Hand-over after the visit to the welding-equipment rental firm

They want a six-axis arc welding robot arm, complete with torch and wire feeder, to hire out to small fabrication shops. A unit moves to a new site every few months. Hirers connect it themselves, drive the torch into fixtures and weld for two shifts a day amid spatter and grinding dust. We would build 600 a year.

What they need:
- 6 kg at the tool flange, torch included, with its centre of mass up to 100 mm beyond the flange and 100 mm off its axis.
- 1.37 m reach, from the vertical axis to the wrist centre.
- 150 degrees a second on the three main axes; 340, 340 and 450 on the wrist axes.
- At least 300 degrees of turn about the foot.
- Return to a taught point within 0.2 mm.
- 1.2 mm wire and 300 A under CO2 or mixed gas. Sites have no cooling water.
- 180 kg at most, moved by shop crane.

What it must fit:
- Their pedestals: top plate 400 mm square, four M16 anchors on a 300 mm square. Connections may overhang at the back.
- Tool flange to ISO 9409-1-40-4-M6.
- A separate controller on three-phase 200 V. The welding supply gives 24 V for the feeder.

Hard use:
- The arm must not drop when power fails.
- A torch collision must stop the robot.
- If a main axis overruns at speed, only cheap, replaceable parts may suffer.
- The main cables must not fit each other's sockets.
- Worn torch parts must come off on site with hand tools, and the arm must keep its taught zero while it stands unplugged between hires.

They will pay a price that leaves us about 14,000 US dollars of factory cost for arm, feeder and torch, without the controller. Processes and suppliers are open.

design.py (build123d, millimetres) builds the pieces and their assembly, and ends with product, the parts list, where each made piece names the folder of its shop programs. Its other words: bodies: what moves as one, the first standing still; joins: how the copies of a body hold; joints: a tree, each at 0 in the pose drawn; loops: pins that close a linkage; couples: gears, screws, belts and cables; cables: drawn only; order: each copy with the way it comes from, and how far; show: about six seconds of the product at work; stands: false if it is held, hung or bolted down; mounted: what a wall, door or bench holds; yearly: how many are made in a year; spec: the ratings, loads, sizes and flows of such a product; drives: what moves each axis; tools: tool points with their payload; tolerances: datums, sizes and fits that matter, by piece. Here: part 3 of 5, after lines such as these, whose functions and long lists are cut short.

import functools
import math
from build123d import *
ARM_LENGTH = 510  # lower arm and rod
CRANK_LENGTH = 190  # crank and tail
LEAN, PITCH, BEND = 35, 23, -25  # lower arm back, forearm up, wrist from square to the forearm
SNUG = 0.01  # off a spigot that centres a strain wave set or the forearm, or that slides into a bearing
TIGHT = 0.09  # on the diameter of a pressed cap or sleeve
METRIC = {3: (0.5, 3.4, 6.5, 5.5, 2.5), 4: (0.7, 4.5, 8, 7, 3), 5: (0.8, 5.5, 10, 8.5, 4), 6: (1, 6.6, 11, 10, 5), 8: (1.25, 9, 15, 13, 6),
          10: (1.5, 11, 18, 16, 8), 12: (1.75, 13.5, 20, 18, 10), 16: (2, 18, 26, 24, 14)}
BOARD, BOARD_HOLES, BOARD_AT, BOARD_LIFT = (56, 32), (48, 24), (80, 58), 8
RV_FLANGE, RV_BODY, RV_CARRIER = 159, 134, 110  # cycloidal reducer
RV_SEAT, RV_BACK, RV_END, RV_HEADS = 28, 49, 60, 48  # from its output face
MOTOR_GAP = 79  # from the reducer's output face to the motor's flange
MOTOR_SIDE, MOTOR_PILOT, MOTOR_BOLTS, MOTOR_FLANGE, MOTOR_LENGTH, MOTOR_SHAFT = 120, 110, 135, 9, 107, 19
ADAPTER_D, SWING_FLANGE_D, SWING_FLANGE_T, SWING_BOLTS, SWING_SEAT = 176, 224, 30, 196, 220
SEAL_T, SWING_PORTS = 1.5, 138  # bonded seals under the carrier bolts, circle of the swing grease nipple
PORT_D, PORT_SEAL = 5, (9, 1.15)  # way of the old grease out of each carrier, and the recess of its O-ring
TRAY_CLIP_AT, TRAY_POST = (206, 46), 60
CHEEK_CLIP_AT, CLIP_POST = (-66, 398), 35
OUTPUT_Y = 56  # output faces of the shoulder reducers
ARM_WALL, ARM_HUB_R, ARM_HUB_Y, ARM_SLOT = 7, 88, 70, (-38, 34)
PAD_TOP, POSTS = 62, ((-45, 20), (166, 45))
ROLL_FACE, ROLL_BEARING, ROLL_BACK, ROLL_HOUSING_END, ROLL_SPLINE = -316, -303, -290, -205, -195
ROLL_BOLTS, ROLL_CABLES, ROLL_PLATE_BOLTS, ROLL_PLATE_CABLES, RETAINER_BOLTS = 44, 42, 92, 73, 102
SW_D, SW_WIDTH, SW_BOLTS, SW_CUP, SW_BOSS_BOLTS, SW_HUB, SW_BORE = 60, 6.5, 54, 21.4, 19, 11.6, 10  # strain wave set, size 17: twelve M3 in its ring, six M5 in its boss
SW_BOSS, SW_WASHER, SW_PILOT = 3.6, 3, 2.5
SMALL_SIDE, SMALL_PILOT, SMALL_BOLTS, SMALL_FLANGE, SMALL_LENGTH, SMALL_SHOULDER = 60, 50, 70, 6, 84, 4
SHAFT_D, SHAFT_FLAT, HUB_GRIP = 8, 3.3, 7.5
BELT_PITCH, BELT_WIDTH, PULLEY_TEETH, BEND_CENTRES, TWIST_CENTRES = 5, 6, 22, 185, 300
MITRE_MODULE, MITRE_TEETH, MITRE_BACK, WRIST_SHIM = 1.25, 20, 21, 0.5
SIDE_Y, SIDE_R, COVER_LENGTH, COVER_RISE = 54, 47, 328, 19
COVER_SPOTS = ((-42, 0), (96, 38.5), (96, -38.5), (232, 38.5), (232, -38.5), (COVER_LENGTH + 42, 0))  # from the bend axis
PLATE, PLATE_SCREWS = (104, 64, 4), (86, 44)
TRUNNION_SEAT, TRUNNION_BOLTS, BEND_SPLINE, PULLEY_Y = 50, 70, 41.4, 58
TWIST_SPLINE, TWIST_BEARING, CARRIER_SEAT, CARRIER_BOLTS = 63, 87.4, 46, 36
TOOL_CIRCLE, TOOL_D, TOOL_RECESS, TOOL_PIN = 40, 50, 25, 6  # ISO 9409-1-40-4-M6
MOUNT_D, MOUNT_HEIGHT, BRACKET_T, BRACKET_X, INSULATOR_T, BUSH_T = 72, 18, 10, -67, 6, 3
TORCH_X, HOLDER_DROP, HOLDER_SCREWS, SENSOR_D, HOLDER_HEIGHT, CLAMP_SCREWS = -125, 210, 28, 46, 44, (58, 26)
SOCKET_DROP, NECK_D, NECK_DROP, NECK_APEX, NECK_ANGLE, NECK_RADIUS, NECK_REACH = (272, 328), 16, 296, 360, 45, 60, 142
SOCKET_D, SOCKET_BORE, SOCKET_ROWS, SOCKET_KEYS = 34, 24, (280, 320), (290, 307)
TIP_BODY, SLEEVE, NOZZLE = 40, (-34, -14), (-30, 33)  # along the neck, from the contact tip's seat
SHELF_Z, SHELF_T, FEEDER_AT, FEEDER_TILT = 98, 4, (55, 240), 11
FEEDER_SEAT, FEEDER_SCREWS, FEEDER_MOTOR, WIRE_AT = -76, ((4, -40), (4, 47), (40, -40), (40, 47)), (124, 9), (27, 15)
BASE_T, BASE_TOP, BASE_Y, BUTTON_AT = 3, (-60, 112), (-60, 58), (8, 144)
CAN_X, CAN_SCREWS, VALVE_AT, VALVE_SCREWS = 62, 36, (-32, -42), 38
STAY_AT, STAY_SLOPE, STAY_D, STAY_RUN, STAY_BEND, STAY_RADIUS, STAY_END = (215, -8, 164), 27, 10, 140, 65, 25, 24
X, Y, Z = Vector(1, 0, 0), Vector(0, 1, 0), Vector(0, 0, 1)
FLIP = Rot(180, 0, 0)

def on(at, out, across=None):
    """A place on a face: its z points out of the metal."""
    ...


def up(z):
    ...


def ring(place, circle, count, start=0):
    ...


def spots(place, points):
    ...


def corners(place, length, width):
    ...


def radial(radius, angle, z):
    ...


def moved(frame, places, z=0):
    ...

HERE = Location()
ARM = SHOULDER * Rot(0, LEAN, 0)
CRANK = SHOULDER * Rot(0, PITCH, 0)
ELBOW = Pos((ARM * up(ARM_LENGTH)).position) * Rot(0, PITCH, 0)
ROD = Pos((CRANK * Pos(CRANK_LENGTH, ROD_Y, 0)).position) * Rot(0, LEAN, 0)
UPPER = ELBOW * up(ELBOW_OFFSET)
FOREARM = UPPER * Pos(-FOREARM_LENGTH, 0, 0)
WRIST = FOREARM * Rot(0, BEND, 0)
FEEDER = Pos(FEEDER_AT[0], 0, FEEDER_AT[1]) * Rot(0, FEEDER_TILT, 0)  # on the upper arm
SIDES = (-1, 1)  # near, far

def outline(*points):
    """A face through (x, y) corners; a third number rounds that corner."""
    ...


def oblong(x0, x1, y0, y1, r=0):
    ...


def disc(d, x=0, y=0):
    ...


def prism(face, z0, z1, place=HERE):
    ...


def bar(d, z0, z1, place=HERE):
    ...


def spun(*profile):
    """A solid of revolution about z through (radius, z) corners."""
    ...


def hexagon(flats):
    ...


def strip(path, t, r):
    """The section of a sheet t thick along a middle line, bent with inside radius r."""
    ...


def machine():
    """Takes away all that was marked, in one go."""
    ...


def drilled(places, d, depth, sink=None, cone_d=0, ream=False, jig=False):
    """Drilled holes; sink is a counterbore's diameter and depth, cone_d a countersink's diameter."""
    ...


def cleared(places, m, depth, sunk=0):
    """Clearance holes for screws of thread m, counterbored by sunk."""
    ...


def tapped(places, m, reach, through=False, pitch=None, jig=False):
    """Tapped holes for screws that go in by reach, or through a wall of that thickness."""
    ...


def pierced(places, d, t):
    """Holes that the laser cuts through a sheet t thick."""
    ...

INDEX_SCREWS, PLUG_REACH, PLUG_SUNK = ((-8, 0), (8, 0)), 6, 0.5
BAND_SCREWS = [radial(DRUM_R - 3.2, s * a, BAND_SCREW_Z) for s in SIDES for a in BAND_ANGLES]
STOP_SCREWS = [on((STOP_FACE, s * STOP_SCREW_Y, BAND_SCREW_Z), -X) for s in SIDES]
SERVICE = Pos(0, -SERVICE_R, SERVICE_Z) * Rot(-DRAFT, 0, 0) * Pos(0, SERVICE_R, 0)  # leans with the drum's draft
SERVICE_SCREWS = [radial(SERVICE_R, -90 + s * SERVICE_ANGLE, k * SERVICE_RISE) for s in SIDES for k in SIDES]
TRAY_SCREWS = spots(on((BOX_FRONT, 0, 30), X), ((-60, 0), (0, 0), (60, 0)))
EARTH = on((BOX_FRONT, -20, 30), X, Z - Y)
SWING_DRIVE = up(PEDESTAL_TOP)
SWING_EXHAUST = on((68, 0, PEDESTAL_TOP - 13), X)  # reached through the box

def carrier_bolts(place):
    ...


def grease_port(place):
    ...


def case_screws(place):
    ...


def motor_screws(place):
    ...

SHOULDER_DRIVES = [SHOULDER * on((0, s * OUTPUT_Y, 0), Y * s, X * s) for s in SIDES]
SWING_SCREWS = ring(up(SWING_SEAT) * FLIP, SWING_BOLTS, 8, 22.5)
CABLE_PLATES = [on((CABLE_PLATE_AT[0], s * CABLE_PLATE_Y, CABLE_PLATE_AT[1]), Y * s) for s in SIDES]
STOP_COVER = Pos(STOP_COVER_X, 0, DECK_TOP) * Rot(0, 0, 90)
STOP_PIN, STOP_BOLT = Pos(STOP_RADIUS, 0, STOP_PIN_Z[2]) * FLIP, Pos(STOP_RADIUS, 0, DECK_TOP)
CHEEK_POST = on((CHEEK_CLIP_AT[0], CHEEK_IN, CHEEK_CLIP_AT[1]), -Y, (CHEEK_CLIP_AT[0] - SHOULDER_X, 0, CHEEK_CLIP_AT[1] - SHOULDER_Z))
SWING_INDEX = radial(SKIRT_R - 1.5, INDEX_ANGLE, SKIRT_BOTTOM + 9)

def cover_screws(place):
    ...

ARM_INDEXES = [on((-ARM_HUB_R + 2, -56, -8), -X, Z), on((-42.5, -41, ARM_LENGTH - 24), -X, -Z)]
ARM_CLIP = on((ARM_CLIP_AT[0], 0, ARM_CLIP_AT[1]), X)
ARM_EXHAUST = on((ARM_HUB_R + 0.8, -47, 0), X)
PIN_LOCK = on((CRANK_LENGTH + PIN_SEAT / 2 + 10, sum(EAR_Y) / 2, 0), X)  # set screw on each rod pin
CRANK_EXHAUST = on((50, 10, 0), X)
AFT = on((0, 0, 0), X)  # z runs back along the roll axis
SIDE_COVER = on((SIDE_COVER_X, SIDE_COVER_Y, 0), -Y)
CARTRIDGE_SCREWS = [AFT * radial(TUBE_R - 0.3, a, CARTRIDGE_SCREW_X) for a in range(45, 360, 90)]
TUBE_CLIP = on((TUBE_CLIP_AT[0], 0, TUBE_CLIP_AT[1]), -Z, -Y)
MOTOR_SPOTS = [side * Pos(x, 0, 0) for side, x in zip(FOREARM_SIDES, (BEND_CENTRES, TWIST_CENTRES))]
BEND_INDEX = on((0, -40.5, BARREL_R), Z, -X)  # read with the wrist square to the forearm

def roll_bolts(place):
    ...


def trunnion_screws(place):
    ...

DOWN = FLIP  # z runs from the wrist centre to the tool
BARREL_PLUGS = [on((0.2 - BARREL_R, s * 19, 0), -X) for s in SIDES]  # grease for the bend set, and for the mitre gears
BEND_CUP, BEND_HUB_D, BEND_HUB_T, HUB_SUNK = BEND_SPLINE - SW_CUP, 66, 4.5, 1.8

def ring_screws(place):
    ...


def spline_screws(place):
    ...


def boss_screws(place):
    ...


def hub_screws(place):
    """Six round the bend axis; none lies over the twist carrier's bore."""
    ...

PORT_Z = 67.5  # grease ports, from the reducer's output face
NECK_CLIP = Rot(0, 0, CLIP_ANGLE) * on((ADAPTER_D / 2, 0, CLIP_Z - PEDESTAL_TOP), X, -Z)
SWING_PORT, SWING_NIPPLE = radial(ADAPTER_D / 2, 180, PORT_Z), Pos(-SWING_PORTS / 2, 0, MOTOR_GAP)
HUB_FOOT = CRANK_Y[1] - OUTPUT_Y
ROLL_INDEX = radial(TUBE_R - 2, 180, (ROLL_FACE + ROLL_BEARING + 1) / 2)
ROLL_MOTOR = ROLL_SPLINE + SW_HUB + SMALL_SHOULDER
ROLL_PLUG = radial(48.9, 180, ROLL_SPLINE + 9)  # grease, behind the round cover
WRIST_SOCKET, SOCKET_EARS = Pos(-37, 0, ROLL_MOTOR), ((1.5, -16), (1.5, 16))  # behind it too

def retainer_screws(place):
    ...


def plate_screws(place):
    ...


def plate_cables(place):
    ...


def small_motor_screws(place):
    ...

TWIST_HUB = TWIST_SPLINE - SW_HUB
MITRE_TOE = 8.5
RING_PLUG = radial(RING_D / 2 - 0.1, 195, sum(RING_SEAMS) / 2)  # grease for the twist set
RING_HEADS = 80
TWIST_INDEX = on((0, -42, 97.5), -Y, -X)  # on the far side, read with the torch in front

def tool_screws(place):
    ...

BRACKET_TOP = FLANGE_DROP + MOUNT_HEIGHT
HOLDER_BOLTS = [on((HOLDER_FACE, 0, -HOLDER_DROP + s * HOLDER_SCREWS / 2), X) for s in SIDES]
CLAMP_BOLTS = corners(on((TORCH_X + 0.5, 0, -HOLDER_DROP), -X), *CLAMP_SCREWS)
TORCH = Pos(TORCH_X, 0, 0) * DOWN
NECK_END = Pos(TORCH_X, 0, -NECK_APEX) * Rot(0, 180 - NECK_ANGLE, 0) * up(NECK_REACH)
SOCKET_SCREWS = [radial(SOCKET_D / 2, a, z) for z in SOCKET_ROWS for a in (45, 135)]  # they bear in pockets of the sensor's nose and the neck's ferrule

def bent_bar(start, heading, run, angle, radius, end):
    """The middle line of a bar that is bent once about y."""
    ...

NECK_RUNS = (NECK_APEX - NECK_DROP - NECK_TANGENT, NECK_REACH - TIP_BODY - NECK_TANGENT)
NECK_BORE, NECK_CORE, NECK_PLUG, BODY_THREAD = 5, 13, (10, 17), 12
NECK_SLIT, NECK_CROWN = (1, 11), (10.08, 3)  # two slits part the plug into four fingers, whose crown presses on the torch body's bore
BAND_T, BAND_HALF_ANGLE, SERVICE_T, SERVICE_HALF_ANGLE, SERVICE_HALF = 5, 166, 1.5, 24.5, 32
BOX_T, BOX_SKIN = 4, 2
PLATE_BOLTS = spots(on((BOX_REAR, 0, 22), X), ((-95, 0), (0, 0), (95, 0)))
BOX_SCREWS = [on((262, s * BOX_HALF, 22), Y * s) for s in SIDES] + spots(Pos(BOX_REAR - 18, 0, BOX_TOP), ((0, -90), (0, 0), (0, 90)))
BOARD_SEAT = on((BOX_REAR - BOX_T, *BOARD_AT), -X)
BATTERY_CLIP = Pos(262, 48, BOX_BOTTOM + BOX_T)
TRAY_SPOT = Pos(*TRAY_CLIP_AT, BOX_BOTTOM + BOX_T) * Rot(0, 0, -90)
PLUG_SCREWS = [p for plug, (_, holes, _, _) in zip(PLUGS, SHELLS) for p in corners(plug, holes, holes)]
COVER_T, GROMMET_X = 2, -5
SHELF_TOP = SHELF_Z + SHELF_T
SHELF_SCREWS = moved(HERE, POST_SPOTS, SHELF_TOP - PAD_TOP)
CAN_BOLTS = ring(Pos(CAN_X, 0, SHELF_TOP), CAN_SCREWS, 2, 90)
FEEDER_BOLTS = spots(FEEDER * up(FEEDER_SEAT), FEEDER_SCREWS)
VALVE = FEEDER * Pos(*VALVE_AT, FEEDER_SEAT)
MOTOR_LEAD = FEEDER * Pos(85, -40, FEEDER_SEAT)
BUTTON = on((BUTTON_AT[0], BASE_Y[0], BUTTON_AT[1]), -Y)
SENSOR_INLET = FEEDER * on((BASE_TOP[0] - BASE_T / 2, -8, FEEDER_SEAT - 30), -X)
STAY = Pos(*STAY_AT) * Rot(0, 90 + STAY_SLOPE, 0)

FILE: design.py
def make_feeder_base():
    front, rear = ((FEEDER * Pos(x, 0, FEEDER_SEAT - BASE_T / 2)).position for x in BASE_TOP)
    foot, y = SHELF_TOP + BASE_T / 2, BASE_Y[0] + BASE_T / 2
    toe = front.X - (front.Z - foot) * math.tan(math.radians(FEEDER_TILT))
    hat = strip([(POSTS[0][0] - 12, foot), (toe, foot), (front.X, front.Z), (rear.X, rear.Z), (rear.X, foot), (POSTS[1][0] + 11, foot)], BASE_T, BASE_T)
    skirt = prism(strip([(0, FEEDER_SEAT - BASE_T / 2), (y, FEEDER_SEAT - BASE_T / 2), (y, FEEDER_SEAT - 70)], BASE_T, BASE_T), BASE_TOP[0] + 5, BASE_TOP[1] - 5, FEEDER * Plane.YZ.location)
    with BuildPart() as base:
        add([prism(hat, -BASE_Y[1], -BASE_Y[0] - 9, Plane.XZ.location), skirt & prism(oblong(-100, 200, -100, 100), SHELF_TOP + 13, 300)])
        pierced(moved(HERE, SHELF_SCREWS, BASE_T), 6.6, BASE_T)
        pierced([VALVE, MOTOR_LEAD], 10, BASE_T)  # for the leads
        drilled(FEEDER_BOLTS, 8.7, BASE_T + 1, jig=True)  # for self-clinching nuts M6
        tapped(ring(VALVE, VALVE_SCREWS, 2), 3, BASE_T, through=True, jig=True)
        tapped([BUTTON, SENSOR_INLET], 16, BASE_T, through=True, pitch=1, jig=True)
        machine()
    return base.part


def feeder_insulator_outline():
    return oblong(-6, 50, -50, 57, 6)


def make_feeder_insulator():
    with BuildPart() as insulator:
        extrude(feeder_insulator_outline(), INSULATOR_T)
        cleared(spots(up(INSULATOR_T), FEEDER_SCREWS), 6, INSULATOR_T + 1)
        machine()
    return insulator.part


def make_wire_stay():  # carries the wire conduit behind the feeder
    with BuildPart() as stay:
        sweep(up(-12) * disc(STAY_D), bent_bar((0, 0, -12), Z, STAY_RUN, STAY_BEND, STAY_RADIUS, STAY_END))
    return stay.part


def make_battery_board():
    with BuildPart() as board:
        extrude(oblong(-BOARD[0] / 2, BOARD[0] / 2, -BOARD[1] / 2, BOARD[1] / 2), 1.6)
        pierced(corners(up(1.6), *BOARD_HOLES), 3.2, 1.6)
        machine()
    return board.part


# ================================================================ Bought units, to their catalogue sizes
def shaped(solids, less=()):
    with BuildPart() as part:
        add(solids)
        if less:
            add(list(less), mode=Mode.SUBTRACT)
    return part.part


def round_part(*profile):
    return spun(*[(p[0] / 2, *p[1:]) for p in profile])


def tube(inner, outer, z0, z1):
    return round_part((inner, z0), (outer, z0), (outer, z1), (inner, z1))


def flat_bore(z0, z1):
    """The bore of a hub for the 8 mm shafts with a flat."""
    return prism(disc(SHAFT_D + 0.02) & oblong(-5, SHAFT_FLAT + 0.02, -5, 5), z0, z1)


def make_screw(size):
    kind, m, length = size
    head, key = METRIC[m][3:]
    shank = [(0, -length), (m * 0.8, -length), (m, -length + m / 10)]
    if kind == "ISO4026":
        return shaped([round_part(*shank, (m, 0), (0, 0))], [prism(hexagon(m / 2), -m / 2, 1)])
    top, profile = {"ISO4762": (m, [(m, 0), (head, 0), (head, 0.9 * m), (0.9 * head, m)]),
                    "ISO7380": (0.55 * m, [(m, 0), (1.9 * m, 0), (1.9 * m, 0.08 * m), (1.5 * m, 0.38 * m), (0.85 * m, 0.55 * m)]),
                    "ISO7380-2": (0.55 * m, [(m, 0), (2.35 * m, 0), (2.35 * m, 0.2 * m), (1.7 * m, 0.2 * m), (1.4 * m, 0.42 * m), (0.85 * m, 0.55 * m)]),
                    "ISO10642": (0, [(m, -0.62 * m), (2.24 * m, 0)])}[kind]
    return shaped([round_part(*shank, *profile, (0, top))], [prism(hexagon(key if kind == "ISO4762" else 0.62 * m), top - 0.45 * m, top + 1)])


def make_ball_bearing(bore, outside, width):
    """The row of balls is one ring, which goes with the inner race."""
    split, ball = bore + 0.32 * (outside - bore), 0.13 * (outside - bore)
    row = lambda r: up(width / 2) * Solid.make_torus(split / 2 + 0.1, r)
    return shaped([tube(bore, split, 0, width), row(ball)]), shaped([tube(split + 0.4, outside, 0, width)], [row(ball + 0.05)])


TAPER_BEARINGS = {  # bore, outside, width, inner ring, outer ring, roller, rollers, raceway angle, roller angle, apex, apex to roller
    30202: (15, 35, 11.75, 11, 10, 4.7, 14, 13.134, 11.067, -57.987, 65.118),
    32005: (25, 47, 15, 15, 11.5, 5.2, 19, 15.996, 13.995, -65.17, 74.429)}


def make_taper_bearing(number):
    bore, outside, t, b, cw, roller, count, angle, lean, apex, s = TAPER_BEARINGS[number]
    tan = lambda a: math.tan(math.radians(a))
    low, high, half = t - 0.87 * b, t - 0.19 * b, angle - lean
    r_low, r_high = ((z - apex) * tan(lean - half) + 0.05 for z in (low, high))
    cage, flare = (bore + outside) / 4 + 0.2 * roller, 0.41 * b * tan(lean)
    with BuildPart() as inner:
        with Locations((0, 0, (low + high) / 2)):
            Cone(cage - flare, cage + flare, 0.82 * b)
            Cone(cage - flare - 0.12 * roller, cage + flare - 0.12 * roller, 0.82 * b, mode=Mode.SUBTRACT)
        with Locations(*[Rot(0, 0, 360 * k / count) * up(apex) * Rot(0, lean, 0) * up(s) for k in range(count)]):
            Cone((s - 0.34 * b) * tan(half), (s + 0.34 * b) * tan(half), 0.68 * b)
        add(spun((bore / 2, t - b), (r_low + 0.12 * roller, t - b), (r_low + 0.12 * roller, low), (r_low, low), (r_high, high), (r_high + 0.35 * roller, high), (r_high + 0.35 * roller, t), (bore / 2, t, 0.6)))
    return inner.part, shaped([spun((0.04 - apex * tan(angle), 0), (outside / 2, 0, 0.6), (outside / 2, cw), (0.04 + (cw - apex) * tan(angle), cw))])


def make_crossed_bearing(bore, outside, width):
    p, h, c = (bore + outside) / 2 - 1, 0.26 * width, width / 2
    inner = round_part((bore, 0), (p - 0.5, 0), (p - 0.5, c - h), (p, c - h), (p + 2 * h, c), (p, c + h), (p - 0.5, c + h), (p - 0.5, width), (bore, width))
    return shaped([inner]), shaped([round_part((p + 0.2, 0), (outside, 0), (outside, width), (p + 0.2, width), (p + 0.2, c + h), (p + 0.2 + 2 * h, c), (p + 0.2, c - h))])


def make_lip_seal(shaft, outside, width):
    return shaped([round_part((shaft + 1, 0), (outside + 0.15, 0), (outside + 0.15, width), (outside - 2.4, width), (outside - 2.4, 1.2), (shaft + 3, 1.2), (shaft + 2.4, 0.85 * width), (shaft - 0.3, 0.7 * width))])


def make_o_ring(bore, cord):
    return shaped([Solid.make_torus((bore + cord) / 2, cord / 2)])


def make_washer(bore, outside, t):
    return shaped([tube(bore, outside, 0, t)])


def make_nut(m, flats, height):
    return shaped([prism(hexagon(flats), 0, height)], [bar(m, -1, height + 1)])


def make_slotted_nut(m, outside, height, slot):  # DIN 981
    return shaped([tube(m, outside, 0, height)], [prism(oblong(-2, 2, -slot / 2, slot / 2), -1, height + 1, p) for p in ring(HERE, outside, 4)])


def make_clinch_nut():
    return shaped([round_part((6, -0.9), (8.7, -0.9), (8.7, 0), (11, 0), (11, 4), (6, 4))])


def clip_axis(d):
    """Where the bundle lies in a P-clip, from its screw."""
    return Pos(d / 2 + 8.5, 0, d / 2 + 2.8) * on((0, 0, 0), Y)


def make_harness_clip(d):  # band and liner are one shape
    return shaped([bar(d + 5.6, -7.5, 7.5, clip_axis(d)), prism(oblong(-7.5, d / 2 + 8.5, -7.5, 7.5, 3), 0, 2.2)], [bar(d, -8, 8, clip_axis(d)), bar(6.4, -1, 3)])


def make_earth_lug():
    barrel = on((0, 0, 2.75), X)
    return shaped([prism(oblong(-5, 11, -5, 5, 4.5), 0, 1.7), bar(5.5, 8, 18, barrel)], [bar(6.4, -1, 3)])


def make_standoff(m, flats, length, stud):
    return shaped([prism(hexagon(flats), 0, length), bar(m, -stud, 0)], [bar(m, length - min(length - 1, 2.5 * m), length + 1)])


def make_tray_post():
    return shaped([prism(hexagon(10), 0, TRAY_POST)], [bar(6, -1, 15), bar(6, TRAY_POST - 15, TRAY_POST + 1)])


def make_reducer_case():
    body = round_part((RV_CARRIER + 0.1, 4), (RV_BODY, 4), (RV_BODY, RV_SEAT), (RV_FLANGE, RV_SEAT), (RV_FLANGE, RV_BACK), (RV_BODY, RV_BACK), (RV_BODY, 53), (131, 53), (131, 55.7), (RV_BODY, 55.7), (RV_BODY, RV_END), (RV_CARRIER + 0.1, RV_END),
                      (RV_CARRIER + 0.1, 52), (124, 47), (124, 42), (RV_CARRIER + 0.1, 42), (RV_CARRIER + 0.1, 22), (124, 22), (124, 17), (RV_CARRIER + 0.1, 12))  # races of its two angular contact bearings
    return shaped([body], [bar(6.6, 0, 70, p) for p in case_screws(HERE)])


def make_reducer_carrier():
    body = round_part((0, 0), (RV_CARRIER, 0), (RV_CARRIER, 12.1), (123.8, 17.1), (123.8, 21.9), (RV_CARRIER, 21.9), (RV_CARRIER, 42.1), (123.8, 42.1), (123.8, 46.9), (RV_CARRIER, 51.9), (RV_CARRIER, RV_END - 1), (34, RV_END - 1), (34, 44), (23, 44), (23, 20), (0, 20))
    way_out = bar(PORT_D, -1, 27, grease_port(HERE)), bar(4, 0, 70, on((0, 0, 24), X))
    return shaped([body], [*way_out, *[p * round_part((0, -1), (11, -1), (11, RV_HEADS), (17.5, RV_HEADS), (17.5, 70), (0, 70)) for p in carrier_bolts(HERE)]])


def make_input_gear():  # module 1.25, 15 teeth, from the motor's flange
    teeth = outline(*[(r * math.cos(math.radians(24 * k + a)), r * math.sin(math.radians(24 * k + a))) for k in range(15) for r, a in ((7.8, -7), (9.4, -5.8), (10.6, -2.2), (10.6, 2.2), (9.4, 5.8), (7.8, 7))])
    return shaped([bar(30, 8, 33), prism(teeth, 33, 50)], [bar(MOTOR_SHAFT + 0.02, 7, 30), prism(oblong(0, 12.3, -3.01, 3.01), 7, 30), bar(5.5, 29, 51)])


MOTOR_SOCKETS = [on((x, -MOTOR_SIDE / 2 - 13, -80), -Y) for x in (-14, 14)]  # power and brake, encoder

def make_main_motor():
    """Housing, stator, brake, encoder and rotor; z runs along the shaft from the flange."""
    half, back = MOTOR_SIDE / 2, 19 - MOTOR_LENGTH
    square = oblong(-half, half, -half, half) & disc(156)
    ribbed = lambda inset: oblong(inset - half, half - inset, inset - half, half - inset) - [disc(30, i * 52, j * 52) for i in SIDES for j in SIDES] & disc(140)
    housing = [prism(square, -MOTOR_FLANGE, 0), prism(ribbed(1.5), -58, -MOTOR_FLANGE), prism(ribbed(0), -64, -58), prism(ribbed(1), back, -64), round_part((0, back), (104, back), (100, -MOTOR_LENGTH, 6), (0, -MOTOR_LENGTH)),
               round_part((0, 0), (MOTOR_PILOT, 0), (MOTOR_PILOT, 1.7), (107, 1.7), (107, 4.4), (MOTOR_PILOT, 4.4), (MOTOR_PILOT, 6), (0, 6)), prism(oblong(-30, 30, -half - 4, -40, 3), -92, -68), *[bar(17, -10, 0, p) for p in MOTOR_SOCKETS]]
    room = round_part((0, 7), (25.1, 7), (25.1, -12), (104, -12), (104, -54), (25.1, -54), (25.1, -62), (92, -62), (92, -82), (14, -82), (14, -89), (60, -89), (60, -103), (0, -103))
    rotor = round_part((0, 30), (MOTOR_SHAFT, 30), (MOTOR_SHAFT, 6.5), (25, 6.5), (25, -12.1), (32, -12.1), (32, -15), (68, -15), (68, -51), (32, -51), (32, -53.9), (25, -53.9), (25, -64), (76, -64), (76, -67), (12, -67), (12, -94), (40, -94), (40, -96), (0, -96))
    return (shaped(housing, [room, *[bar(9, -10, 1, p) for p in motor_screws(HERE)]]), shaped([tube(69, 104, -54, -12)]), shaped([round_part((26, -67.3), (77, -67.3), (77, -62), (92, -62), (92, -82), (26, -82))]),
            shaped([round_part((41, -89), (60, -89), (60, -103), (0, -103), (0, -97), (41, -97))]), shaped([rotor, prism(oblong(6, 12, -3, 3), 9, 29)], [bar(5, 17, 31)]))


SMALL_SOCKETS = [on((29, y, -74), X) for y in (-7, 7)]


def make_small_motor():
    """Housing, stator, brake, encoder and rotor; z runs along the shaft from the flange."""
    half, end = SMALL_SIDE / 2, SMALL_SHOULDER + HUB_GRIP - 0.3
    square = oblong(-half, half, -half, half) & disc(80)
    ribbed = square - [disc(17, i * 27.5, j * 27.5) for i in SIDES for j in SIDES]
    housing = [prism(square, -SMALL_FLANGE, 0), prism(ribbed, -64, -SMALL_FLANGE), round_part((0, -64), (46, -64), (45, -SMALL_LENGTH, 3), (0, -SMALL_LENGTH)), bar(SMALL_PILOT, 0, 2.5), *[bar(10, -10, 0, p) for p in SMALL_SOCKETS]]
    room = round_part((0, 3), (10.6, 3), (10.6, -6), (50, -6), (50, -36), (10.6, -36), (10.6, -42), (48, -42), (48, -61), (7, -61), (7, -67), (34, -67), (34, -81), (0, -81))
    rotor = round_part((0, SMALL_SHOULDER), (10.5, SMALL_SHOULDER), (10.5, -6.1), (15, -6.1), (15, -9), (29, -9), (29, -33), (15, -33), (15, -35.9), (10.5, -35.9), (10.5, -44), (36, -44), (36, -46), (6, -46), (6, -71), (22, -71), (22, -72.5), (0, -72.5))
    return (shaped(housing, [room, *[bar(4.5, -7, 1, p) for p in small_motor_screws(HERE)]]), shaped([tube(30, 50, -36, -6)]), shaped([round_part((12, -46.3), (37, -46.3), (37, -42), (48, -42), (48, -61), (12, -61))]),
            shaped([round_part((23, -67), (34, -67), (34, -81), (0, -81), (0, -73.5), (23, -73.5))]), shaped([rotor, prism(disc(SHAFT_D) & oblong(-5, SHAFT_FLAT, -5, 5), SMALL_SHOULDER, end)], [bar(4, end - 9.5, end + 1)]))


def make_strain_wave():
    """Circular spline, flexspline and wave generator; the fine teeth are drawn as smooth faces."""
    spline = shaped([tube(43.3, SW_D, 0, SW_WIDTH)], [bar(3.5, -1, 8, p) for p in spline_screws(HERE)])
    cup = round_part((SW_BORE, -SW_CUP), (27.2, -SW_CUP), (27.2, 0.4 - SW_CUP), (39, 0.4 - SW_CUP), (42.4, 2 - SW_CUP), (42.4, -0.5), (42.9, 0), (42.9, SW_WIDTH), (41.3, SW_WIDTH), (41.3, 2.4 - SW_CUP), (38.4, 1 - SW_CUP), (27.2, 1 - SW_CUP), (27.2, SW_BOSS - SW_CUP), (SW_BORE, SW_BOSS - SW_CUP))
    floor = SW_HUB - HUB_GRIP
    plug = round_part((12, 0), (41, 0), (41, 6.2), (38, 6.2), (38, 4.5), (33, 4.5), (33, 6.2), (18.8, 6.2), (18.8, SW_HUB - 0.5), (10.5, SW_HUB - 0.5), (10.5, SW_HUB), (0, SW_HUB), (0, floor), (12, floor))
    return spline, shaped([cup], [bar(5.5, -30, 0, p) for p in boss_screws(HERE)]), shaped([plug], [flat_bore(0, SW_HUB + 1)])


PULLEY_R = PULLEY_TEETH * BELT_PITCH / (2 * math.pi)


def make_pulley():
    polar = lambda r, s: (r * math.cos(s / PULLEY_R), r * math.sin(s / PULLEY_R))
    tip = PULLEY_R - 0.45
    teeth = outline(*[polar(r, (k + 0.5) * BELT_PITCH + s) for k in range(PULLEY_TEETH) for r, s in ((tip, -1.55), (tip - 1.6, -0.95), (tip - 1.6, 0.95), (tip, 1.55))])
    return shaped([bar(10.5, 0, 1.5), bar(38, 1.5, 2.5), prism(teeth, 2.5, 9.5), bar(38, 9.5, 10.5)], [flat_bore(-1, 11), bar(12, HUB_GRIP, 11)])


def make_belt(centres):
    def along(s, h):
        """The point s along the pitch line and h outside it."""
        wrap, r = math.pi * PULLEY_R, PULLEY_R + h
        s = (s + wrap / 2) % (2 * wrap + 2 * centres)
        if s < wrap:
            return centres + r * math.sin(s / PULLEY_R), -r * math.cos(s / PULLEY_R)
        if s < wrap + centres:
            return centres - (s - wrap), r
        s -= wrap + centres
        return (-r * math.sin(s / PULLEY_R), r * math.cos(s / PULLEY_R)) if s < wrap else (s - wrap, -r)

    count = PULLEY_TEETH + round(2 * centres / BELT_PITCH)
    inside = Wire.make_polygon([(*along((k + 0.5) * BELT_PITCH + s, h), 0) for k in range(count) for s, h in ((-1.3, -0.4), (-0.8, -1.6), (0.8, -1.6), (1.3, -0.4))])
    back = PULLEY_R + 0.6
    return shaped([prism(Face(oblong(-back, centres + back, -back, back, back).outer_wire(), [inside]), -BELT_WIDTH / 2, BELT_WIDTH / 2)])


def make_mitre_gear(turn):
    """The pitch cone's apex is the origin; turn sets the teeth against the flat of the bore."""
    r, m, k = MITRE_MODULE * MITRE_TEETH / 2, MITRE_MODULE, math.sqrt(0.5)
    toe = 0.72
    blank = spun((0, MITRE_TOE), (toe * (r - 1.6 * m * k) - 1, MITRE_TOE), (toe * (r - 1.6 * m * k), toe * (r + 1.6 * m * k)), (toe * (r + m * k), toe * (r - m * k)), (r + m * k, r - m * k), (r - 2.2 * m * k, r + 2.2 * m * k), (8, r + 2.2 * m * k), (8, MITRE_BACK - 1), (5.25, MITRE_BACK - 1), (5.25, MITRE_BACK - WRIST_SHIM), (0, MITRE_BACK - WRIST_SHIM))
    flank = ((-1.25, 0.42), (-0.5, 0.62), (0, 0.86), (0.5, 1.1), (1.2, 1.46))  # height over the pitch cone and half gap, in modules
    gap = [Vector(r + h * m * k, w * m * s, r - h * m * k) for s in SIDES for h, w in flank[::s]]
    space = Solid.make_loft([Wire.make_polygon([p * f for p in gap]) for f in (0.66, 1.08)], ruled=True)
    return shaped([blank], [flat_bore(0, 22), *[Rot(0, 0, turn + 360 * j / MITRE_TEETH) * space for j in range(MITRE_TEETH)]])


def make_buffer(d, height, m, stud):
    return shaped([round_part((0, -stud), (m, -stud), (m, 0), (d, 0), (d - 2, height, 2.5), (0, height))])


def make_grease_nipple():
    return shaped([round_part((0, -5.5), (6, -5.5), (6, 0), (5, 4), (4, 6), (6.5, 8), (4, 10.5), (0, 10.5)), prism(hexagon(7), 0, 3.5)], [bar(1.5, -6, 11)])


def make_eye_bolt():
    return shaped([round_part((0, -17), (10, -17), (10, 0), (25, 0), (25, 4), (15, 9), (0, 9)), up(22.5) * Rot(90, 0, 0) * Solid.make_torus(17.5, 5)])


def make_gland():
    return shaped([round_part((8, -8), (16, -8), (16, 0), (15.2, 0), (15.2, 5.5), (21.2, 5.5), (21.2, 20, 2), (15.2, 25), (8, 25)), prism(hexagon(19) - disc(8), 0, 3.5)])


def make_grommet():
    return shaped([round_part((15.5, -2), (23, -2), (23, 0), (19, 0), (19, COVER_T), (24, COVER_T), (22, COVER_T + 3, 1), (15.5, COVER_T + 3))])


def make_coil_bush():
    return shaped([round_part((0, -8), (11.2, -8), (11.2, 0), (12.6, 0), (12.6, 1.5), (0, 1.5))], [prism(oblong(-4.6, 4.6, -2.3, 2.3, 2.3), -9, 2)])


def make_receptacle(flange, holes, coupling, cut_out):
    return shaped([prism(oblong(-flange / 2, flange / 2, -flange / 2, flange / 2, 5), 0, 3), bar(cut_out - 1, -16, 0), bar(coupling, 3, 18)], [bar(coupling - 12.5, 8, 19), *[bar(4.5, -1, 4, p) for p in corners(HERE, holes, holes)]])


def make_cable_plug(coupling):  # its keyed body and the ring that screws it on are one shape
    ring_d, nose = coupling + 5.5, coupling - 12.7
    ribs = [p for z in range(30, 58, 7) for p in ((42, z), (46, z + 1), (46, z + 4), (42, z + 5))]
    return shaped([round_part((coupling, 8), (ring_d, 8), (ring_d, 27), (42, 28), *ribs, (42, 60), (30, 64), (30, 74), (0, 74), (0, 9), (nose, 9), (nose, 18), (coupling, 18))])


def make_wrist_connector():
    """The socket on the roll cartridge, which looks at the round cover, and the latched plug of the arm's harness; a cut corner keys them."""
    mouth, keyed = on((-6.5, 0, 14), -X), outline((-12, -5.5), (12, -5.5), (12, 5.5), (-9, 5.5), (-12, 2.5))
    socket = shaped([prism(oblong(-5, 6.5, -19.5, 19.5, 2), 0, 3), prism(oblong(-6.5, 6.5, -13, 13, 1), 0, 22)], [prism(keyed, -7, 1, mouth), *[bar(3.4, -1, 4, p) for p in spots(HERE, SOCKET_EARS)]])
    return socket, shaped([prism(keyed, -7, 0, mouth), prism(oblong(-13.5, 13.5, -7, 7, 2), 0, 13, mouth)])


def make_small_connector():
    return shaped([round_part((0, -12), (16, -12), (16, 0), (16, 4), (21, 5), (21, 18), (17, 19), (17, 32), (11, 40), (0, 40)), prism(hexagon(20), 0, 4)])


def make_gas_union():
    return shaped([round_part((0, -20), (8, -20), (8, -10), (16, -10), (16, 0), (13, 6), (13, 22), (9, 23), (9, 38), (0, 38)), prism(hexagon(19), 0, 6), prism(hexagon(16), 11, 22)], [bar(4.5, -21, 39)])


BATTERY = Pos(0, 18, 9.5) * on((0, 0, 0), X)


def make_battery():
    return shaped([bar(17, -25, 25, BATTERY)])


def make_battery_clip():
    return shaped([prism(disc(19, 18, 9.5), -6, 6, Plane.YZ.location), prism(oblong(-6, 6, -6, 17, 2), 0, 2)], [bar(17, -7, 7, BATTERY), bar(4.5, -1, 3)])


def keyed_end(key, row, way):
    """The slot for a key pin, open toward the joint, and the pockets for two set screws."""
    slot = prism(oblong(-1.51, 1.51, -SOCKET_BORE, 1.2 - SOCKET_BORE / 2), *sorted((key - 2.5 * way, NECK_DROP + way)))
    return [slot, *[bar(5.4, -SOCKET_D / 2 + SOCKET_BORE / 2 - 1, 0, p) for p in SOCKET_SCREWS if abs(p.position.Z - row) < 1]]


def make_lead_grommet():
    return shaped([round_part((5.5, -BASE_T - 2), (10.5, -BASE_T - 2), (12, -BASE_T), (10, -BASE_T), (10, 0), (14, 0), (13, 2, 0.8), (5.5, 2))])


def make_shock_sensor():
    """Case, boot, insulator, and the torch body inside it, which alone carries the current."""
    top, bottom, nose = HOLDER_DROP - HOLDER_HEIGHT / 2 - 0.5, HOLDER_DROP + HOLDER_HEIGHT / 2 + 0.5, SOCKET_BORE - 2 * SNUG
    plug, deep = NECK_PLUG
    case = round_part((18, 176), (34, 176), (52, 178, 1), (52, top), (SENSOR_D, top), (SENSOR_D, bottom), (52, bottom), (52, 240), (30, 240), (30, SOCKET_DROP[0]), (nose, SOCKET_DROP[0]), (nose, NECK_DROP - 0.5), (nose - 1, NECK_DROP), (18, NECK_DROP))
    boot = round_part((30, 240), (44, 240), (43, 244), (52, 247, 2), (52, 253, 2), (40, 256), (44, 259, 1), (43, 264, 1), (34, 268), (30, 268))
    insulator = round_part((22, 150), (34, 150, 2), (34, 176), (18, 176), (18, NECK_DROP), (15, NECK_DROP), (15, 170), (22, 170))
    body = round_part((16, 150), (22, 150), (22, 170), (15, 170), (15, NECK_DROP), (plug + 1, NECK_DROP), (plug + 0.02, NECK_DROP - 1.5), (plug + 0.02, NECK_DROP - deep - 1), (NECK_BORE, NECK_DROP - deep - 1), (NECK_BORE, 165), (16, 165))
    less = [bar(TOOL_PIN + 0.02, -7, 1, radial(SENSOR_D / 2, 0, HOLDER_DROP)), *keyed_end(SOCKET_KEYS[0], SOCKET_ROWS[0], 1)]
    return shaped([case, bar(9, 15, 30, on((0, 0, 182.5), -Y))], less), shaped([boot]), shaped([insulator]), shaped([body])


NECK_SEAL = NECK_DROP - 4


def make_torch_neck():
    """Conductor, insulating jacket and keyed ferrule, from the wrist centre."""
    (plug, deep), start, outer = NECK_PLUG, Pos(TORCH_X, 0, -NECK_DROP), SOCKET_BORE - 2 * SNUG
    path = bent_bar(start.position, -Z, NECK_RUNS[0], -NECK_ANGLE, NECK_RADIUS, NECK_RUNS[1])
    core, jacket = (Solid.sweep(start * (disc(a) - disc(b)), path) for a, b in ((NECK_CORE, NECK_BORE), (NECK_D, NECK_CORE)))
    (slit, finger), (crown, land), tip = NECK_SLIT, NECK_CROWN, NECK_DROP - deep
    slits = [prism(oblong(-plug, plug, -slit / 2, slit / 2), tip - 1, tip + finger, TORCH * Rot(0, 0, a)) for a in (45, 135)]
    pin = round_part((NECK_BORE, tip), (plug - 1, tip), (crown, tip + 1), (crown, tip + land), (plug, tip + land + 1), (plug, NECK_SEAL - 1), (7.6, NECK_SEAL - 1), (7.6, NECK_SEAL + 1), (plug, NECK_SEAL + 1), (plug, NECK_DROP), (NECK_BORE, NECK_DROP))
    ferrule = round_part((NECK_D, NECK_DROP + 4), (outer - 1, NECK_DROP + 4), (outer, NECK_DROP + 4.5), (outer, SOCKET_DROP[1]), (NECK_D, SOCKET_DROP[1]))
    return (shaped([core, TORCH * pin], [bar(10, -BODY_THREAD - 1, 1, NECK_END * up(-TIP_BODY)), *slits]), shaped([jacket, TORCH * tube(NECK_CORE, 21, NECK_DROP, NECK_DROP + 4)]),
            shaped([TORCH * ferrule], [TORCH * s for s in keyed_end(SOCKET_KEYS[1], SOCKET_ROWS[1], -1)]))


def make_nozzle_insulator():  # its skirt covers the tip body's collar
    (collar, end), seat_z = SLEEVE, NOZZLE[0]
    return shaped([round_part((NECK_D + 0.4, -TIP_BODY - 2), (22, -TIP_BODY - 2, 1), (22, seat_z), (18, seat_z), (18, end), (12, end), (12, collar), (NECK_D + 0.4, collar))])


def make_cable_nut():
    return shaped([round_part((5, 110), (18, 110), (18, 150), (16, 150), (16, 162), (5, 162)), prism(hexagon(24) - disc(5), 133, 150)])


def make_cable_boot():
    return shaped([round_part((22, 20), (27, 20), (34, 60), (33, 110), (30, 133, 2), (17, 133), (17, 110), (22, 110))])


def make_contact_tip():
    return shaped([round_part((1.3, -7), (6, -7), (6, 0), (8.5, 0), (8.5, 20), (5, 30), (1.3, 30))])


WIRE = on((-58, *WIRE_AT), -X)  # on the feeder: where the torch plugs in


FEED_MOTOR = Plane.XZ.location * Pos(*FEEDER_MOTOR, 26)
FEED_MOTOR_SCREWS = ring(FEED_MOTOR, 134, 4, 20)
FEED_HEAD_SCREWS = spots(on((0, 7, 0), Y), ((-30, 22), (30, 22)))
FEED_KNOB = Pos(-20, WIRE_AT[0], 56)


def make_feeder():
    """Gearbox, print motor, feed head with its pressure arm and roll, pressure knob, feed roll, shaft cap, shaft, and the two insulators that keep the welding current in the head."""
    side, foot = Plane.XZ.location, FEEDER_SEAT + INSULATOR_T
    mx, mz = FEEDER_MOTOR
    case = outline((-57, -55, 52), (mx + 62, mz - 66, 58), (mx + 62, mz + 62, 58), (-57, 57, 52))
    shell = prism(case, -7, 26, side)
    stay = FEEDER.inverse() * STAY
    gearbox = shaped([shell.fillet(5, shell.faces().sort_by(Axis.Y)[0].edges()), bar(142, -7, 0, FEED_MOTOR), prism(oblong(-6, 50, -50, 57, 6), foot, foot + 10), prism(oblong(-6, 50, -22, 7), foot, -45), bar(20, -34, 0, stay)],
                     [bar(12.1, -11, 20, side), bar(30, 2, 27, side), *[bar(10, -1, 11, p) for p in spots(up(foot), FEEDER_SCREWS)], bar(STAY_D, -15, 1, stay),
                      *[bar(4, -8, 1, p) for p in FEED_MOTOR_SCREWS], *[bar(6, -17, 1, p) for p in FEED_HEAD_SCREWS]])
    motor = shaped([FEED_MOTOR * round_part((0, 0), (142, 0), (142, 6), (125, 6), (122, 26, 8), (64, 28), (60, 36, 3), (24, 36), (22, 40, 2), (0, 40)), *[bar(24, 20, 37, p) for p in ring(FEED_MOTOR, 68, 2, 65)]],
                   [bar(4.5, -1, 7, p) for p in FEED_MOTOR_SCREWS])
    y, z = WIRE_AT
    head = shaped([prism(outline((-54, -42, 30), (58, -42, 10), (58, 54, 10), (-54, 54, 49)), -18, -10, side), *[prism(oblong(x, x + 32, z - 14, z + 14, 3), -38, -18, side) for x in (-58, 26)], bar(29, -33, -18, side * Pos(0, 2 * z + 0.1, 0)), prism(oblong(-34, 52, 44, 56, 4), -38, -18, side),
                   bar(10, 0, 18, on((0, 18, -32), Y))],  # stud for the welding cable
                  [bar(22, -20, -9, side), bar(3, -120, 1, WIRE), bar(12, -14, 1, WIRE), bar(8, -11, 1, FEED_KNOB), *[bar(10, 2, 12, p) for p in FEED_HEAD_SCREWS]])
    knob = shaped([FEED_KNOB * round_part((0, -9), (8, -9), (8, 0), (12, 0), (12, 6), (24, 6), (24, 24), (30, 26), (30, 94, 5), (0, 94))])
    roll = shaped([side * round_part((20, -33), (30, -33), (30, -y - 0.6), (28.8, -y), (30, -y + 0.6), (30, -21), (20, -21))])
    cap = shaped([side * round_part((0, 20), (30 + TIGHT, 20), (30 + TIGHT, 26), (34, 26), (32, 32.5, 3), (0, 32.5))])
    shaft = shaped([side * round_part((0, -33), (12, -33), (12, 2.1), (28, 2.1), (28, 19.9), (0, 19.9))])
    hub = shaped([side * round_part((0, -36), (24, -36), (24, -33), (20, -33), (20, -21), (24, -21), (24, -19), (18, -19), (18, -10.5), (12, -10.5), (12, -33), (0, -33))])
    plate = shaped([prism(outline((-57, -46, 34), (62, -46, 14), (62, 57, 14), (-57, 57, 52)), -10, -7, side)], [bar(13, -11, -6, side), *[bar(10, -1, 4, p) for p in FEED_HEAD_SCREWS]])
    return gearbox, motor, head, knob, roll, cap, shaft, hub, plate


def make_power_pin():
    return shaped([round_part((3, -12), (12, -12), (12, 0), (13, 0), (13, 18), (18, 19), (18, 38), (14, 39), (14, 70), (3, 70))], [bar(3, 0, 10, on((0, 0, 30), Y))])


def make_torch_plug():
    return shaped([round_part((14 - TIGHT, 44), (30, 44, 2), (38, 60), (44, 62, 2), (44, 128, 6), (35, 140), (36, 160), (30, 186, 2), (22, 186), (22, 70), (14 - TIGHT, 70))])


def make_gas_valve():
    return shaped([prism(oblong(-24, 24, -9, 9, 3), 0, 3), prism(oblong(-13, 13, -12, 12, 2), 0, 22), round_part((0, 22), (27, 22), (27, 50, 2), (9, 50), (9, 54), (0, 54)), bar(10, 0, 15, on((0, 0, 12), -X)), bar(10, 0, 20, on((0, 0, 12), -Y))],
                  [bar(3.4, -1, 4, p) for p in ring(HERE, VALVE_SCREWS, 2)])


def make_push_button():
    return shaped([round_part((0, -22), (15, -22), (15, -8), (16, -8), (16, 0), (37, 0), (36, 6, 2.5), (0, 7))])


def make_feeder_can():
    return shaped([round_part((0, 0), (60, 0), (60, -32, 4), (0, -32)), bar(16, 0, 48, on((0, 0, -17), X))], [bar(4, -9, 1, p) for p in ring(HERE, CAN_SCREWS, 2, 90)])


# ================================================================ Where the bought parts sit
def along(frame, side, distance=0):
    """A place on a frame's y axis that looks out to that side."""
    return frame * on((0, side * distance, 0), Y * side)


DRIVES = [SWING_DRIVE, *SHOULDER_DRIVES]  # swing, shoulder, crank
CARRIERS = [SWING_DRIVE, along(ARM, -1, OUTPUT_Y), along(CRANK, 1, OUTPUT_Y)]
MAIN_MOTORS = [drive * up(MOTOR_GAP) * Rot(0, 0, turn) * FLIP for drive, turn in zip(DRIVES, (-90, 0, 0))]
NIPPLES = [SWING_DRIVE * SWING_NIPPLE, *[drive * radial(ADAPTER_D / 2, 270, PORT_Z) for drive in SHOULDER_DRIVES]]
PORT_RINGS = [grease_port(p) * up(-PORT_SEAL[1] / 2) for p in (*CARRIERS, CARRIERS[2] * up(HUB_FOOT))]
BOLT_SEALS = [carrier_bolts(carrier * up(RV_HEADS)) for carrier in CARRIERS]
CLIPS = {"tray": TRAY_SPOT * up(TRAY_POST), "neck": SWING_DRIVE * NECK_CLIP, "cheek": CHEEK_POST * up(CLIP_POST), "arm": ARM * ARM_CLIP, "tube": UPPER * TUBE_CLIP}
CLINCH_NUTS = [UPPER * p * up(-BASE_T) * FLIP for p in FEEDER_BOLTS]
HUB_BEARING = along(ARM, 1, ARM_HUB_Y - 32)
ELBOW_ENDS = [along(ELBOW, s) for s in SIDES]
ROD_PINS = [along(frame * Pos(CRANK_LENGTH, 0, 0), 1) for frame in (CRANK, ELBOW)]
ROD_BEARINGS = [along(ROD * up(z), s, 1.5) for z in (0, ARM_LENGTH) for s in SIDES]
ROLL = UPPER * AFT
BEND_SIDE, TWIST_SIDE = (along(FOREARM, s) for s in SIDES)
TOOL = WRIST * DOWN
MITRE_TURN = (90 + BEND) % (360 / MITRE_TEETH)
TWIST_INPUT = TOOL * Rot(0, 0, 180 / MITRE_TEETH - MITRE_TURN)  # turned until the mitre gears mesh
WAVES = [ROLL * up(ROLL_SPLINE), BEND_SIDE * up(BEND_SPLINE), TOOL * up(TWIST_SPLINE) * FLIP]  # roll, bend, twist
CUPS = [WAVES[0], along(WRIST, -1, BEND_SPLINE), WAVES[2]]
SMALL_MOTORS = [ROLL * up(ROLL_MOTOR) * FLIP, *moved(FOREARM, MOTOR_SPOTS)]
PULLEYS = [SMALL_MOTORS[1] * up(SMALL_SHOULDER), BEND_SIDE * up(PULLEY_Y), SMALL_MOTORS[2] * up(SMALL_SHOULDER), TWIST_SIDE * up(PULLEY_Y)]
MITRE_GEARS = [TWIST_SIDE, TWIST_INPUT]
SMALL_BEARINGS = [BEND_SIDE * up(PULLEY_Y - 5), TWIST_SIDE * up(MITRE_BACK), TWIST_SIDE * up(PULLEY_Y - 5), TOOL * up(MITRE_BACK), TOOL * up(TWIST_HUB - 5)]
INDEX_PLATES = [SWING_INDEX, *moved(ARM, ARM_INDEXES), ROLL * ROLL_INDEX, FOREARM * BEND_INDEX, TOOL * TWIST_INDEX]
INDEXED = {"swing": "turret", "shoulder": "lower arm", "elbow": "lower arm", "roll": "upper arm", "bend": "forearm", "twist": "wrist"}  # the body that carries each plate
COIL_BUSHES = [p * Rot(0, 0, 90) for p in (*plate_cables(ROLL * up(ROLL_HOUSING_END - 3) * FLIP), *ring(ROLL * up(ROLL_BACK + 8), ROLL_CABLES, 2))]  # they hold both ends of the coil
BEND_HUB = along(WRIST, -1)
FEED = UPPER * FEEDER
BUSHES = moved(WRIST, HOLDER_BOLTS, INSULATOR_T + BRACKET_T) + moved(UPPER, FEEDER_BOLTS, INSULATOR_T + 10) + moved(FEED, FEED_HEAD_SCREWS, 11)
BUSH_WASHERS = moved(HERE, BUSHES, BUSH_T)
WASHER_TOP = SW_BOSS + SW_WASHER - SW_CUP
CAP, BUTTON_HEAD, FLANGED, SUNK, GRUB = "ISO4762", "ISO7380", "ISO7380-2", "ISO10642", "ISO4026"
SCREW_NAMES = {CAP: "Cap screw", BUTTON_HEAD: "Button screw", FLANGED: "Flanged screw", SUNK: "Countersunk screw", GRUB: "Set screw"}

FASTENINGS = {  # what is fastened: screw, the body that carries it, places
    "stop block": ((CAP, 8, 16), "base", STOP_SCREWS),
    "guard band": ((SUNK, 5, 12), "base", BAND_SCREWS),
    "service cover": ((BUTTON_HEAD, 4, 8), "base", moved(SERVICE, SERVICE_SCREWS, SERVICE_T)),
    "tray": ((CAP, 6, 12), "base", moved(HERE, TRAY_SCREWS, BOX_T)),
    "tray post": ((BUTTON_HEAD, 6, 12), "base", [TRAY_SPOT * up(-BOX_T) * FLIP]),
    **{f"{name} clip": ((CAP, 6, 12), body, [place * up(2.2)]) for (name, place), body in zip(CLIPS.items(), ("base", "turret", "turret", "lower arm", "upper arm"))},
    "earth": ((CAP, 6, 16), "base", [EARTH * up(BOX_T + 1.7 + 1.6)]),
    "battery clip": ((BUTTON_HEAD, 4, 6), "base", [BATTERY_CLIP * up(2)]),
    "receptacles": ((CAP, 4, 8), "base", moved(HERE, PLUG_SCREWS, 3)),
    "board": ((BUTTON_HEAD, 3, 6), "base", corners(BOARD_SEAT * up(BOARD_LIFT + 1.6), *BOARD_HOLES)),
    "connector plate": ((BUTTON_HEAD, 4, 8), "base", PLATE_BOLTS),
    "box cover": ((BUTTON_HEAD, 4, 6), "base", BOX_SCREWS),
    "swing carrier": ((CAP, 10, 65), "base", moved(HERE, BOLT_SEALS[0], SEAL_T)),
    "shoulder carrier": ((CAP, 10, 65), "lower arm", moved(HERE, BOLT_SEALS[1], SEAL_T)),
    "crank carrier": ((CAP, 10, 90), "crank", moved(HERE, BOLT_SEALS[2], SEAL_T)),
    "swing case": ((CAP, 6, 35), "turret", case_screws(SWING_DRIVE * up(RV_SEAT) * FLIP)),
    "swing flange": ((CAP, 10, 45), "turret", moved(HERE, SWING_SCREWS, SWING_FLANGE_T)),
    **{name: ((GRUB, 6, PLUG_REACH), body, places) for name, body, places in (
        ("swing plug", "turret", [SWING_DRIVE * SWING_PORT]), ("swing exhaust", "base", [SWING_EXHAUST]), ("shoulder exhaust", "lower arm", [ARM * ARM_EXHAUST]), ("crank exhaust", "crank", [CRANK * CRANK_EXHAUST]),
        ("roll plug", "upper arm", [ROLL * ROLL_PLUG]), ("barrel plugs", "wrist", moved(WRIST, BARREL_PLUGS)))},
    "ring plug": ((GRUB, 4, 4), "wrist", [TOOL * RING_PLUG]),
    "stop pin": ((CAP, 12, 30), "turret", [STOP_BOLT * up(-13)]),
    "stop cover": ((BUTTON_HEAD, 4, 8), "turret", cover_screws(STOP_COVER * up(COVER_T))),
    "cable plates": ((BUTTON_HEAD, 4, 8), "turret", [p for plate in CABLE_PLATES for p in cover_screws(plate * up(COVER_T))]),
    **{f"{axis} case": ((CAP, 6, 55), "turret", case_screws(drive * up(MOTOR_GAP - 7))) for axis, drive in zip(("shoulder", "crank"), SHOULDER_DRIVES)},
    **{f"{axis} motor": ((CAP, 8, 20), "turret", motor_screws(motor * up(-MOTOR_FLANGE) * FLIP)) for axis, motor in zip(("swing", "shoulder", "crank"), MAIN_MOTORS)},
    **{f"{axis} gear": ((CAP, 5, 30), f"{axis} rotor", [motor * up(50)]) for axis, motor in zip(("swing", "shoulder", "crank"), MAIN_MOTORS)},
    **{f"{axis} index": ((BUTTON_HEAD, 3, 6), body, spots(plate * up(1), INDEX_SCREWS)) for (axis, body), plate in zip(INDEXED.items(), INDEX_PLATES)},
    "rod pin 1": ((GRUB, 6, 10), "crank", [CRANK * PIN_LOCK]),
    "rod pin 2": ((GRUB, 6, 10), "upper arm", [ELBOW * PIN_LOCK]),
    "cartridge": ((SUNK, 6, 16), "upper arm", moved(UPPER, CARTRIDGE_SCREWS)),
    "side cover": ((BUTTON_HEAD, 4, 8), "upper arm", cover_screws(UPPER * SIDE_COVER * up(COVER_T))),
    "retainer": ((CAP, 4, 16), "upper arm", retainer_screws(ROLL * up(ROLL_FACE + 6) * FLIP)),
    "roll plate": ((CAP, 3, 30), "upper arm", plate_screws(ROLL * up(ROLL_MOTOR))),
    "wrist socket": ((CAP, 3, 8), "upper arm", spots(ROLL * WRIST_SOCKET * up(3), SOCKET_EARS)),

    "bend hub": ((CAP, 4, 12), "wrist", hub_screws(BEND_HUB * up(BEND_CUP - HUB_SUNK))),
    "roll spindle": ((CAP, 6, 45), "forearm", roll_bolts(ROLL * up(ROLL_BACK + 8))),
    "roll flexspline": ((CAP, 5, 12), "forearm", boss_screws(CUPS[0] * up(WASHER_TOP))),
    "bend flexspline": ((CAP, 5, 12), "wrist", boss_screws(CUPS[1] * up(WASHER_TOP))),
    "twist flexspline": ((CAP, 5, 20), "flange", boss_screws(CUPS[2] * up(WASHER_TOP))),
    "roll spline": ((CAP, 3, 12), "upper arm", spline_screws(WAVES[0] * up(SW_WIDTH))),
    "bend spline": ((CAP, 3, 16), "forearm", spline_screws(WAVES[1] * up(SW_WIDTH + 4))),
    "twist spline": ((CAP, 3, 12), "wrist", spline_screws(WAVES[2] * up(SW_WIDTH))),
    "roll motor": ((CAP, 4, 12), "upper arm", small_motor_screws(SMALL_MOTORS[0] * up(-SMALL_FLANGE) * FLIP)),
    **{f"{axis} motor": ((CAP, 4, 10), "forearm", small_motor_screws(motor * up(-SMALL_FLANGE) * FLIP)) for axis, motor in zip(("bend", "twist"), SMALL_MOTORS[1:])},
    **{f"{axis} plate": ((FLANGED, 4, 10), "forearm", corners(motor * up(PLATE[2]), *PLATE_SCREWS)) for axis, motor in zip(("bend", "twist"), SMALL_MOTORS[1:])},
    **{f"{axis} trunnion": ((CAP, 3, 10), "forearm", trunnion_screws(side * up(SIDE_Y))) for axis, side in (("bend", BEND_SIDE), ("twist", TWIST_SIDE))},
    **{f"{axis} cover": ((BUTTON_HEAD, 4, 10), "forearm", spots(side * up(SIDE_Y + 4), COVER_SPOTS)) for axis, side in (("bend", BEND_SIDE), ("twist", TWIST_SIDE))},
    **{f"{body} pulley": ((FLANGED, 4, 8), body, [pulley * up(HUB_GRIP)]) for body, pulley in zip(("bend rotor", "bend input", "twist rotor", "twist cross"), PULLEYS)},
    **{f"{body} gear": ((FLANGED, 4, 8), body, [gear * up(MITRE_TOE) * FLIP]) for body, gear in zip(("twist cross", "twist input"), MITRE_GEARS)},
    **{f"{body} wave": ((FLANGED, 4, 8), body, [wave * up(SW_HUB - HUB_GRIP) * FLIP]) for body, wave in (("roll rotor", WAVES[0]), ("twist input", WAVES[2]))},
    "twist carrier": ((CAP, 3, 10), "wrist", ring(TOOL * up(TWIST_HUB), CARRIER_BOLTS, 4, 45)),
    "output ring": ((CAP, 4, 25), "wrist", ring_screws(TOOL * up(RING_HEADS))),
    "torch bracket": ((SUNK, 6, 35), "flange", tool_screws(TOOL * up(BRACKET_TOP + BRACKET_T))),
    "torch holder": ((CAP, 6, 30), "flange", moved(HERE, BUSH_WASHERS[:2], 1.6)),
    "torch cap": ((CAP, 4, 20), "flange", moved(WRIST, CLAMP_BOLTS, 14)),
    "torch socket": ((GRUB, 5, 6), "flange", moved(WRIST * TORCH, SOCKET_SCREWS[:2])),
    "torch neck": ((GRUB, 5, 6), "flange", moved(WRIST * TORCH, SOCKET_SCREWS[2:])),
    "feeder can": ((CAP, 4, 12), "upper arm", moved(UPPER, CAN_BOLTS)),
    "shelf": ((CAP, 6, 16), "upper arm", moved(UPPER, SHELF_SCREWS, BASE_T)),
    "feeder": ((CAP, 6, 30), "upper arm", moved(HERE, BUSH_WASHERS[2:6], 1.6)),
    "feeder motor": ((CAP, 4, 12), "upper arm", moved(FEED, FEED_MOTOR_SCREWS, 6)),
    "feeder head": ((CAP, 6, 30), "upper arm", moved(HERE, BUSH_WASHERS[6:], 1.6)),
